**Hand-over: adhesive sealing film with its 96-well PCR plate**

I visited a diagnostics group that runs PCR in eleven labs. They want one set: a 96-well plate and the adhesive film that closes it, each used once. They expect to take 2 million sets a year. The packed set should cost us under €0.90.

**How they work.** They fill by hand with multichannel pipettes, 50 to 100 µl a well, and want at least 0.2 ml to the brim. They seal by hand with a paddle at about 30 N. The film can land 3 mm off in any direction and must still close every well. They run 40 fast cycles up to 95 °C, read fluorescence from above, then freeze at -20 °C. Gloved staff open the plate by hand, with no more than 20 N.

**It must fit**
- Cycler blocks: 8 x 12 holes at 9 mm pitch (ANSI/SLAS 4), 6.0 mm wide at the top face, 17° included, with a flat floor 11.35 mm down.
- Heated lid: flat, 105 °C, pressing with 300 N. It takes up to 18 mm from the well's tip to the top of the seal.
- Lid recess: 155 x 90 mm. Their older cyclers have only 136 mm of length, and they won't stock two versions.
- Their cap strips, made for a 5.46 mm bore.

**Targets**
- No more than 5% of a 50 µl sample lost over the 40 cycles.
- At least 80% of light through the seal.
- No more than 18 g of plastic a set as sold, because they pay for clinical waste by weight.
- Free of nucleases and human DNA.
- Room for a handwritten plate number that can be read with the seal on.
- Staff must see at a glance which way round the plate goes.

## Design

## What the seal has to hold

The hot well is the main load case. Air sealed in at 20 °C and 1 bar rises to 368/293 = 1.26 bar at 95 °C. Water vapour adds 0.85 bar, so the well stands about 1.1 bar above the room. The other cases are the 300 N lid, the 30 N paddle, and the opening pull, which may not pass 20 N.

The last conflicts with the first. A bond that holds vapour should be strong, and one that opens by hand should be weak. The area and shape of the bond have to settle this, so I start there.

## Rings, not a flat face

I take a pressure-sensitive acrylic that peels at no more than 0.25 N per mm of peel line, also after cycling. The film's end sets that figure: if the user rubs it onto the deck, the first peel line is the full 78.2 mm, or 19.6 N. At 0.3 N/mm it would be 23.5 N, too much.

| Choice | Option | Result |
|---|---|---|
| Sealing face | Flat deck with plain holes | The peel line is the full 78.2 mm between all columns: 19.6 N each time, with almost nothing to spare |
| | **Raised rim round each well** | Pulled straight from an end, the line crosses at most 40 mm of bond: 10 N |
| Plate base | Full skirt | About 427 mm round x 14 high x 1 thick adds 5.4 g, and the set passes 18 g |
| | **Open deck on its wells** | About 14 g as sold |
| Well height | Full 0.2 ml tube, about 21 mm | Too tall for the lid |
| | **Short well** | 15.6 mm with the film on |
| Film | Aluminium foil | Opaque |
| | Drawn polypropylene | Clear, but shrinks closer to the lid's temperature |
| | **Heat-set polyester** | Clear and stable at 105 °C |

Each rim is 7.8 mm across its foot and 0.5 mm high. Its flat land is 0.95 mm wide, between a 5.73 mm mouth and a 7.62 mm outer edge. At least 1.2 mm of open channel separates neighbouring rims, so a leak ends there and not in the next well.

The rims also help the paddle. One column of eight lands has 159 mm² of area, so 30 N on it gives 0.19 MPa. Whether that closes every rim is to be tested. A flat deck would spread the same force over about three times that area.

## Vapour against the lid

The vapour pushes on a 25.8 mm² mouth: 0.11 MPa x 25.8 = 2.8 N a well, or 272 N for all 96. The lid's 300 N just outweighs it. With no lid, the 1,908 mm² of bond would carry 0.14 MPa in tension. At the mouth's edge that is 2.8 N / 18 mm = 0.16 N/mm, over 60% of the cold peel strength, on hot adhesive. This seal therefore needs the heated lid for cycling.

## A well that follows the block

The outside of each well copies the hole: 17° included and 6.0 mm at the shoulder, 10.85 mm above the tip. The flank bears in the block while the tip stays 0.5 mm clear of the floor, so a gate mark on the tip can't hold the well up.

The cone wall is 0.25 mm. For 50 µl, the wall alone gives a lag of 0.21 J/K ÷ (0.2 W/mK x 53 mm² / 0.25 mm), about 5 s. Doubling the wall would double that. A 100 µl sample stands 9.4 mm above the tip, below the shoulder, so all of it lies inside the block.

Above the shoulder the wall is 0.3 mm with 0.5° of draft. There the pressure gives a hoop stress of 0.11 x 2.7 / 0.3 = 1 MPa, and the lid's 300 N, shared by 96 rings of 5.5 mm², puts 0.6 MPa along the wall. Both are small for polypropylene, which still yields near 10 MPa at 95 °C. The bore reaches 5.46 mm at deck level for the cap strips. Over the rim's height it flares at 15° to guide pipette tips.

## The deck's margins

The deck is 120 x 80 x 1 mm. The long sides leave 4.6 mm outside the rims to hold the plate by. The ends leave 6.6 mm, which takes a sunk writing field of 40 x 4 mm at the left. The field lies under the clear film, so the number is written before sealing and stays readable. A 6 mm cut at corner H12 shows which way round the plate goes.

## One film for two lids

The film is 78.2 mm wide and reaches 3.8 mm past the outer lands. Along the plate, the 119.4 mm lane of adhesive reaches 6.4 mm past them. Both cover a 3 mm placing error.

Fingers need a dry end to pull. Coating the whole sheet and leaving strips of backing under the ends would need partial cuts through the backing alone. It is cheaper to coat one lane along the web and leave its edges bare. The film is then 139.7 mm long, with 10.15 mm dry at each end.

That is too long for the older cyclers, so a perforation crosses each end and 128 mm remains when the tabs are torn off. That fits the 136 mm recess even with the film 3 mm off, and leaves (128 - 119.4) / 2 = 4.3 mm of dry edge to start the peel. Perforations 122.4 mm apart would leave only 1.5 mm. Each row has 19 slits and 20 bridges of 0.6 mm. Together the bridges have 12 mm x 0.05 mm = 0.6 mm² of polyester. At about 170 MPa that bears 100 N when pulled evenly, against a peel of 10 N, or 19.6 N with an end pressed down. One bridge alone tears at 5 N, so a tab comes off easily from its edge.

The backing has the same outline and perforations. It lies free under the dry tabs, where a thumb can lift it, and strips at about 0.05 N/mm x 78.2 mm = 4 N.

## Materials and processes at two million a year

| Piece | Material | Process | What it asks of the shape |
|---|---|---|---|
| Plate | Medical polypropylene | Hot-runner injection moulding in a cleanroom, no release agent | Straight pull along the wells; about 0.5° of draft or more; a 0.5 mm thick tip for the gate in each well |
| Film | Polyester film 0.05 mm, with 0.04 mm of acrylic adhesive | Die cutting | Flat outline, rounded corners |
| Liner | Siliconised polyester film 0.05 mm | Die cutting, in the film's stroke | The film's outline and slits |

A stiffer second plastic for the deck would keep the rims flatter when hot. It needs a second shot and a more complex mould, so the cost aim rules it out.

The mould parts under the deck. One half forms the cones. The other holds the deck, the rims and 96 core pins, and keeps the piece until it is ejected. A hot gate in every tip leaves no runner to scrap and no gate marks on the rims.

The coated polyester web is bought in rolls, already laminated to its liner. No finished parts are bought in.

## From roll and mould to sealed plate

1. Die-cut film and liner together, and pack them.
2. Mould and leak-test the plate.
3. The user writes the number and fills the wells.
4. The user strips the liner, lowers the film onto the rims and rubs it down along both axes.
5. For an older cycler, the user tears off the tabs.

## Check against the brief

| Target | Verdict |
|---|---|
| Block, pitch, cap bore | Met by size: 9 mm, 17°, 6.0 mm; 5.46 mm bore |
| 18 mm under the lid | Met: 15.6 mm |
| Recess 155 x 90 mm | Met: film 139.7 mm long, deck 80 mm wide; still fits with the film 3 mm off |
| Recess 136 mm long | Met with tabs off: 128 mm, also 3 mm off |
| Film 3 mm off | Met: the adhesive reaches 3.8 mm past the outer lands across, 6.4 mm along |
| 0.2 ml to the brim | Met: 0.24 ml |
| 18 g of plastic | Met: about 14 g |
| Opening at 20 N | Not shown: 10 N straight over the rims, but 0.25 x 78.2 = 19.6 N with an end pressed down, too close on an assumed peel strength; see below |
| 80% of light | To be tested: surface reflections leave about 90% |
| 5% loss, 40 cycles at 95 °C | To be tested |
| Freezing at -20 °C | To be tested: polypropylene turns brittle in the cold |
| Nucleases and DNA | To be tested on each batch |
| Plate number, way round | Met: writing field under clear film; cut corner |
| €0.90 a set | Not costed: plate, web, cutting and packing must be priced before release; served by the one-material plate, the single cutting stroke and the lane coating |

Weak spots:
- **Pressed-down ends.** If the user rubs the film's end onto the deck, the first pull can reach 19.6 N, only 0.4 N under the limit. An adhesive this weak also has less hold on the hot wells, so the 5% loss test must be run with it. The deck's ends need ribs or a lower face to shorten that peel line; the model has neither yet.
- **Pulling from a corner.** A peel line at 45° crosses up to 67 mm of bond, or 17 N, and the pull can tear the perforation bridge by bridge. It must start at the tab's middle, which needs a mark that isn't drawn yet.
- **Lid force.** Only 28 N is left over at 95 °C, and less if the lid heats the sealed air further. A weak lid puts the hot bond in tension. The buyer must state the least force of their lids; that answer isn't in yet.
- **Mould packing.** The deck fills through thin cones that freeze before it does. Flat rims depend on packing early; a filling and warpage study must show how flat they come before the mould is cut.
- **Torn-off tabs.** Only 4.3 mm of dry edge is left to start the peel; gloved staff must try that grip.
- **Bare adhesive.** A triangle with legs of about 5 mm overhangs the cut corner, and a film laid off-centre overhangs the deck's edge. Gloves can stick there, so the lane must shorten, the deck widen and the cut shrink before release.
- **No skirt.** The plate needs an adapter in a robot's nest.

Before the film's release, the opening pull must be measured with the ends rubbed down, also after cycling.

design.py (build123d, millimetres) builds the pieces and their assembly, and ends with product, the parts list, where each made piece names the folder of its shop programs. Its other words: bodies: what moves as one, the first standing still; joints: a tree, each at 0 in the pose drawn; after: joints that move first; loose: taken away before the rest moves; flexible: thin and springy; stops: copies that meet at the end of a range; order: each copy with the way it comes from, and how far; show: about six seconds of the product at work; beside: lies by the product; prop: only held or worked on; limbs: a latch, tab or flap that bends as part of its piece; carries: the load of its use; yearly: how many are made in a year; spec: the ratings, loads, sizes and flows of such a product.

FILE: design.py
"""Adhesive sealing film, as applied to a non-skirted, low-profile 96-well PCR plate."""
from math import atan, cos, degrees, radians, sin, sqrt, tan

from build123d import *


# Well grid: ANSI/SLAS 4, for cycler blocks and multichannel pipettes
PITCH = 9
COLUMNS, ROWS = 12, 8

# Wells: outside, the cone and shoulder of a 0.2 ml PCR tube, for the holes of a cycler block
HEIGHT = 15.5
SHOULDER_D = 6
CONE_ANGLE = 17
TIP_R = 1.6  # the cone bears in the block while the tip is still 0.5 clear
WALL = 0.25  # of the cone; it is 0.3 above the shoulder
TIP_T = 0.5  # the tip is thicker, for its gate
BORE_D = 5.46  # under the lead-in, for cap strips
DRAFT = 0.5
ROOT_R = 0.3  # where the wells meet the deck

# Rims: the lands that the film seals on, 0.95 wide
RIM_D = 7.8
RIM_H = 0.5
RIM_DRAFT = 10
LEAD_IN = 15  # degrees, over the rim's height, for pipette tips

# Deck
DECK_L, DECK_W, DECK_T = 120, 80, 1
DECK_R = 2.5
EDGE_DRAFT = 3
KEY = 6  # corner cut off at H12
FIELD_L, FIELD_W, FIELD_EDGE = 40, 4, 1.5  # sunk writing field at the left end
FIELD_DEPTH, FIELD_R = 0.2, 0.5

# Film: a carrier with a lane of adhesive over the 96 rims, and a dry tab beyond a perforation at each end
FILM_L, FILM_W, FILM_R = 139.7, 78.2, 1.6  # the clear tabs are left on, to peel it by
CARRIER_T, ADHESIVE_T = 0.05, 0.04  # polyester over pressure-sensitive acrylic
ADHESIVE_L = 119.4  # all that overhangs the deck's ends is uncoated
FILM_T = CARRIER_T + ADHESIVE_T  # flat and even, though the tabs are thinner and it dips between the rims
PERFORATION_SPAN = 128  # what stays on the plate when the tabs are torn off
SLITS, SLIT_W, BRIDGE = 19, 0.1, 0.6  # the bridges bear 100 N together and tear singly at 5 N

# Release liner: it covers the film's underside as sold, and is picked up where it lies free under a tab
LINER_T = 0.05  # siliconised clear polyester
LINER_AT = (0, -145, 0)

SAMPLE_LEVEL = 6.5  # 50 microlitres

FILM_TOP = HEIGHT + FILM_T
DECK_TOP = HEIGHT - RIM_H
DECK_UNDER = DECK_TOP - DECK_T
HALF_CONE = radians(CONE_ANGLE / 2)
SHOULDER_Z = TIP_R + (SHOULDER_D / 2 - TIP_R / cos(HALF_CONE)) / tan(HALF_CONE)
MOUTH_R = BORE_D / 2 + RIM_H * tan(radians(LEAD_IN))
LAND_R = RIM_D / 2 - RIM_H * tan(radians(RIM_DRAFT))
WELLS = GridLocations(PITCH, PITCH, COLUMNS, ROWS).locations
SLIT_PITCH = (FILM_W - BRIDGE) / SLITS
SLIT_L = SLIT_PITCH - BRIDGE
SLIT_PLACES = GridLocations(PERFORATION_SPAN, SLIT_PITCH, 2, SLITS).locations


def well_radius(z, inset=0):
    """Radius of a well's outside, set in by inset, at height z above its round tip."""
    slope = HALF_CONE if z < SHOULDER_Z else radians(DRAFT)
    return SHOULDER_D / 2 + (z - SHOULDER_Z) * tan(slope) - inset / cos(slope)


def well_form(inset, bottom, points):
    """Turned form with a round tip at height bottom, in the cone set in by inset, that runs on through points (r, z)."""
    r = well_radius(bottom, inset) * cos(HALF_CONE) / (1 - sin(HALF_CONE))
    flank = (r * cos(HALF_CONE), bottom + r - r * sin(HALF_CONE))
    with BuildPart() as form:
        with BuildSketch(Plane.XZ):
            with BuildLine():
                RadiusArc((0, bottom), flank, -r)
                Polyline(flank, *points, (0, points[-1][1]), (0, bottom))
            make_face()
        revolve(axis=Axis.Z)
    return form.part


def make_plate():
    neck_r = BORE_D / 2 - (DECK_TOP - SHOULDER_Z) * tan(radians(DRAFT))
    neck_z = TIP_R + (neck_r - well_radius(TIP_R, WALL)) / tan(HALF_CONE)
    tube = well_form(0, 0, [(well_radius(z), z) for z in (SHOULDER_Z, DECK_UNDER)])
    bore = well_form(WALL, TIP_T, [(neck_r, neck_z), (BORE_D / 2, DECK_TOP), (MOUTH_R, HEIGHT)])
    with BuildPart() as plate:
        # Deck with its key corner
        with BuildSketch(Plane.XY.offset(DECK_UNDER)) as outline:
            Rectangle(DECK_L, DECK_W)
            chamfer(outline.vertices().group_by(Axis.X)[-1].sort_by(Axis.Y)[0], KEY)
            fillet(outline.vertices(), DECK_R)
        extrude(amount=DECK_T, taper=EDGE_DRAFT)
        # Rims
        with BuildSketch(Plane.XY.offset(DECK_TOP)):
            with Locations(*WELLS):
                Circle(RIM_D / 2)
        extrude(amount=RIM_H, taper=RIM_DRAFT)
        # Writing field
        with BuildSketch(Plane.XY.offset(DECK_TOP)):
            with Locations((-DECK_L / 2 + FIELD_EDGE + FIELD_W / 2, 0)):
                RectangleRounded(FIELD_W, FIELD_L, FIELD_R)
        extrude(amount=-FIELD_DEPTH, taper=RIM_DRAFT, mode=Mode.SUBTRACT)
        # Wells, blended into the deck
        with Locations(*WELLS):
            add(tube)
        underside = plate.faces().filter_by(Plane.XY).sort_by(Axis.Z)[0]
        fillet([wire.edge() for wire in underside.inner_wires()], ROOT_R)
        with Locations(*WELLS):
            add(bore, mode=Mode.SUBTRACT)
    return plate.part


def sheet(thickness):
    """One layer of the die-cut sheet, with both perforations."""
    with BuildPart() as layer:
        with BuildSketch():
            RectangleRounded(FILM_L, FILM_W, FILM_R)
            with Locations(*SLIT_PLACES):
                Rectangle(SLIT_W, SLIT_L, mode=Mode.SUBTRACT)
        extrude(amount=thickness)
    return layer.part


def make_film():
    return sheet(FILM_T)


def make_liner():
    return sheet(LINER_T)


def make_sample():
    return well_form(WALL, TIP_T, [(well_radius(SAMPLE_LEVEL, WALL), SAMPLE_LEVEL)])


if __name__ == "__main__":
    plate, film, liner, sample = make_plate(), make_film(), make_liner(), make_sample()
    assembly = Compound(children=[
        Location((0, 0, 0)) * plate,  # Plate-1
        Location((0, 0, HEIGHT)) * film,  # Film-1
        Location(LINER_AT) * liner,  # Liner-1
        *[well * sample for well in WELLS],  # Sample
    ])

SAMPLES = [f"Sample-{n + 1}" for n in range(len(WELLS))]
LIFT = 110  # the sheet is held so far above the plate while its liner is stripped
STRIP = Vector(0, 0, HEIGHT + LIFT - LINER_T) - Vector(LINER_AT)  # from the bench to the held sheet
FOLD_X, FOLD_ANGLE = (COLUMNS / 2 - 1) * PITCH, 180  # the peel line when column 12 has let go
LAY_X, LAY_ANGLE = FOLD_X - PITCH, 90  # the left end is held up while the right end is set down
TAB_X = (FILM_L + ADHESIVE_L) / 4  # the middle of a dry end, held across its perforation
ADHESION, RELEASE = 0.25, 0.05  # N a mm of peel line, on the rims and on the liner
STRINGS = 0.3  # the adhesive draws out so far before it lets go
FREE = 0.1  # N to bend the freed end
SHEET_WEIGHT, LINER_WEIGHT, FILLED_WEIGHT = 0.012, 0.007, 0.18  # N
RUB, RUB_FROM = 30, 5  # N on the paddle, and the degrees that the laid film still stands up
LID_CLAMP = 300  # N from the cycler's heated lid
WELL_BAR = 1.1  # vapour and air in a sealed well at 95 C; with no lid at all, 0.14 MPa on the bond


def peel_point(u):
    """Fold angle and force when the peel line is u from a column's centres, toward the tab."""
    bonded = 2 * ROWS * (sqrt(LAND_R ** 2 - u ** 2) - sqrt(max(MOUTH_R ** 2 - u ** 2, 0)))
    return [degrees(atan(STRINGS / (PITCH / 2 + u))), FREE + ADHESION * bonded]


PEEL_CURVE = [[0, 0], *map(peel_point, (LAND_R, MOUTH_R, 0, -MOUTH_R, -LAND_R)), [FOLD_ANGLE, FREE]]

product = {
    "name": "Adhesive sealing film on a 96-well PCR plate",
    "yearly": 2000000,
    "pieces": {
        "Plate": {"folder": "plate", "material": "PP medical", "finish": "frosted clear"},
        "Film": {"folder": "film", "material": "polyester film", "finish": "clear", "flexible": True},
        "Liner": {"folder": "liner", "material": "polyester film", "finish": "clear", "flexible": True},
        "Sample": {"bought": "PCR mix with red dye, 50 microlitres", "material": "water", "grams": 0.05,
                   "finish": "#b0102c plastic", "prop": True},
    },
    "bodies": {"plate": ["Plate-1"], "film": ["Film-1"], "liner": ["Liner-1"]},
    "joints": [
        # The film sticks to the rims by its own adhesive; it moves along this slide only while it is free of them
        {"name": "lift", "type": "slide", "on": "plate", "moves": "film", "at": [0, 0, HEIGHT],
         "axis": [0, 0, 1], "range": [0, LIFT], "loose": True},
        # At the far end of this slide the liner lies on the adhesive, as sold
        {"name": "strip", "type": "slide", "on": "plate", "moves": "liner", "at": LINER_AT,
         "axis": list(STRIP.normalized()), "range": [0, STRIP.length], "loose": True, "after": {"lift": LIFT}},
    ],
    "limbs": [{"name": "lay", "of": "Film-1", "box": [[-FILM_L, -FILM_W, -1], [LAY_X, FILM_W, 1]],
               "at": [LAY_X, 0, FILM_TOP], "axis": [0, 1, 0], "range": [0, LAY_ANGLE]},
              {"name": "peel", "of": "Film-1", "box": [[FOLD_X, -FILM_W, -1], [FILM_L, FILM_W, 1]],
               "at": [FOLD_X, 0, FILM_TOP], "axis": [0, -1, 0], "range": [0, FOLD_ANGLE]}],
    "stops": [{"joint": "lift", "at": 0, "between": ["Film-1", "Plate-1"]}],
    "beside": ["Liner-1"],
    "order": [{"put": ["Plate-1"]},
              {"put": SAMPLES, "from": [0, 0, 1], "travel": 20},
              {"put": ["Liner-1"], "from": [0, 0, 1], "travel": 30},
              {"put": ["Film-1"], "from": [0, 0, 1], "travel": 30}],
    "show": [{"move": {"lay": 60}, "seconds": 1.5},
             {"move": {"lift": 20, "lay": 25}, "seconds": 0.8},
             {"move": {"lift": 0, "lay": 45}, "seconds": 0.8},
             {"move": {"lay": 0}, "seconds": 1.5},
             {"move": {"peel": 135}, "seconds": 0.8},
             {"move": {"peel": 0}, "seconds": 0.6}],
    "carries": [{"on": ["lay", "Film-1", "peel"], "newtons": LID_CLAMP}],
    "spec": {
        "size": [FILM_L, DECK_W, FILM_TOP],
        "grams": 19,
        "mates": [["Plate-1", "pitch 9"]],
        "wetted": ["Plate-1", "Film-1"],  # of the film, only the adhesive meets vapour and splashes
        "meets": ["water"],
        "range_c": [-20, 120],  # the top is for the film under the heated lid; the samples reach 95
        "bar": WELL_BAR,
        "loads": [{"in": "Plate-1", "bar": WELL_BAR}],
        "acts": [
            {"act": "strip the liner", "joint": "strip", "from": STRIP.length, "to": 0, "grip": "Liner-1",
             "at": [-TAB_X, LINER_AT[1], LINER_T], "hold": "Film-1", "by": ["adhesive"],
             "curve": [[STRIP.length, RELEASE * FILM_W], [STRIP.length - STRINGS, -LINER_WEIGHT], [0, -LINER_WEIGHT]],
             "source": "worked"},
            {"act": "set the right end down", "joint": "lift", "from": LIFT, "to": 0, "grip": "peel",
             "at": [TAB_X, 0, FILM_TOP], "hold": "Plate-1", "by": ["weight"],
             "curve": [[LIFT, -SHEET_WEIGHT], [0, -SHEET_WEIGHT]], "source": "worked"},
            {"act": "lay the film on the rims", "joint": "lay", "from": LAY_ANGLE, "to": 0, "grip": "Film-1",
             "at": [-TAB_X, 0, FILM_TOP], "hold": "Plate-1", "by": ["weight"],
             "curve": [[LAY_ANGLE, -SHEET_WEIGHT / 2], [0, -SHEET_WEIGHT / 2]], "source": "worked"},
            {"act": "rub it down", "joint": "lay", "from": RUB_FROM, "to": 0, "grip": "Film-1",
             "at": [0, 0, FILM_TOP], "hold": "Plate-1", "by": ["adhesive"],
             "curve": [[RUB_FROM, 0], [degrees(ADHESIVE_T / LAY_X), 0], [0, RUB]], "source": "worked"},
            {"act": "lift", "mate": "bench", "grip": "Plate-1", "at": [0, -DECK_W / 2, DECK_TOP - DECK_T / 2],
             "from": 0, "to": 50, "by": ["weight"], "curve": [[0, FILLED_WEIGHT], [50, FILLED_WEIGHT]], "source": "worked"},
            # One column, and the same again for each of the twelve
            {"act": "seal peel", "joint": "peel", "from": 0, "to": FOLD_ANGLE, "grip": "Film-1",
             "at": [TAB_X, 0, FILM_TOP], "hold": "Plate-1", "by": ["adhesive"], "curve": PEEL_CURVE, "source": "worked"},
        ],
    },
}
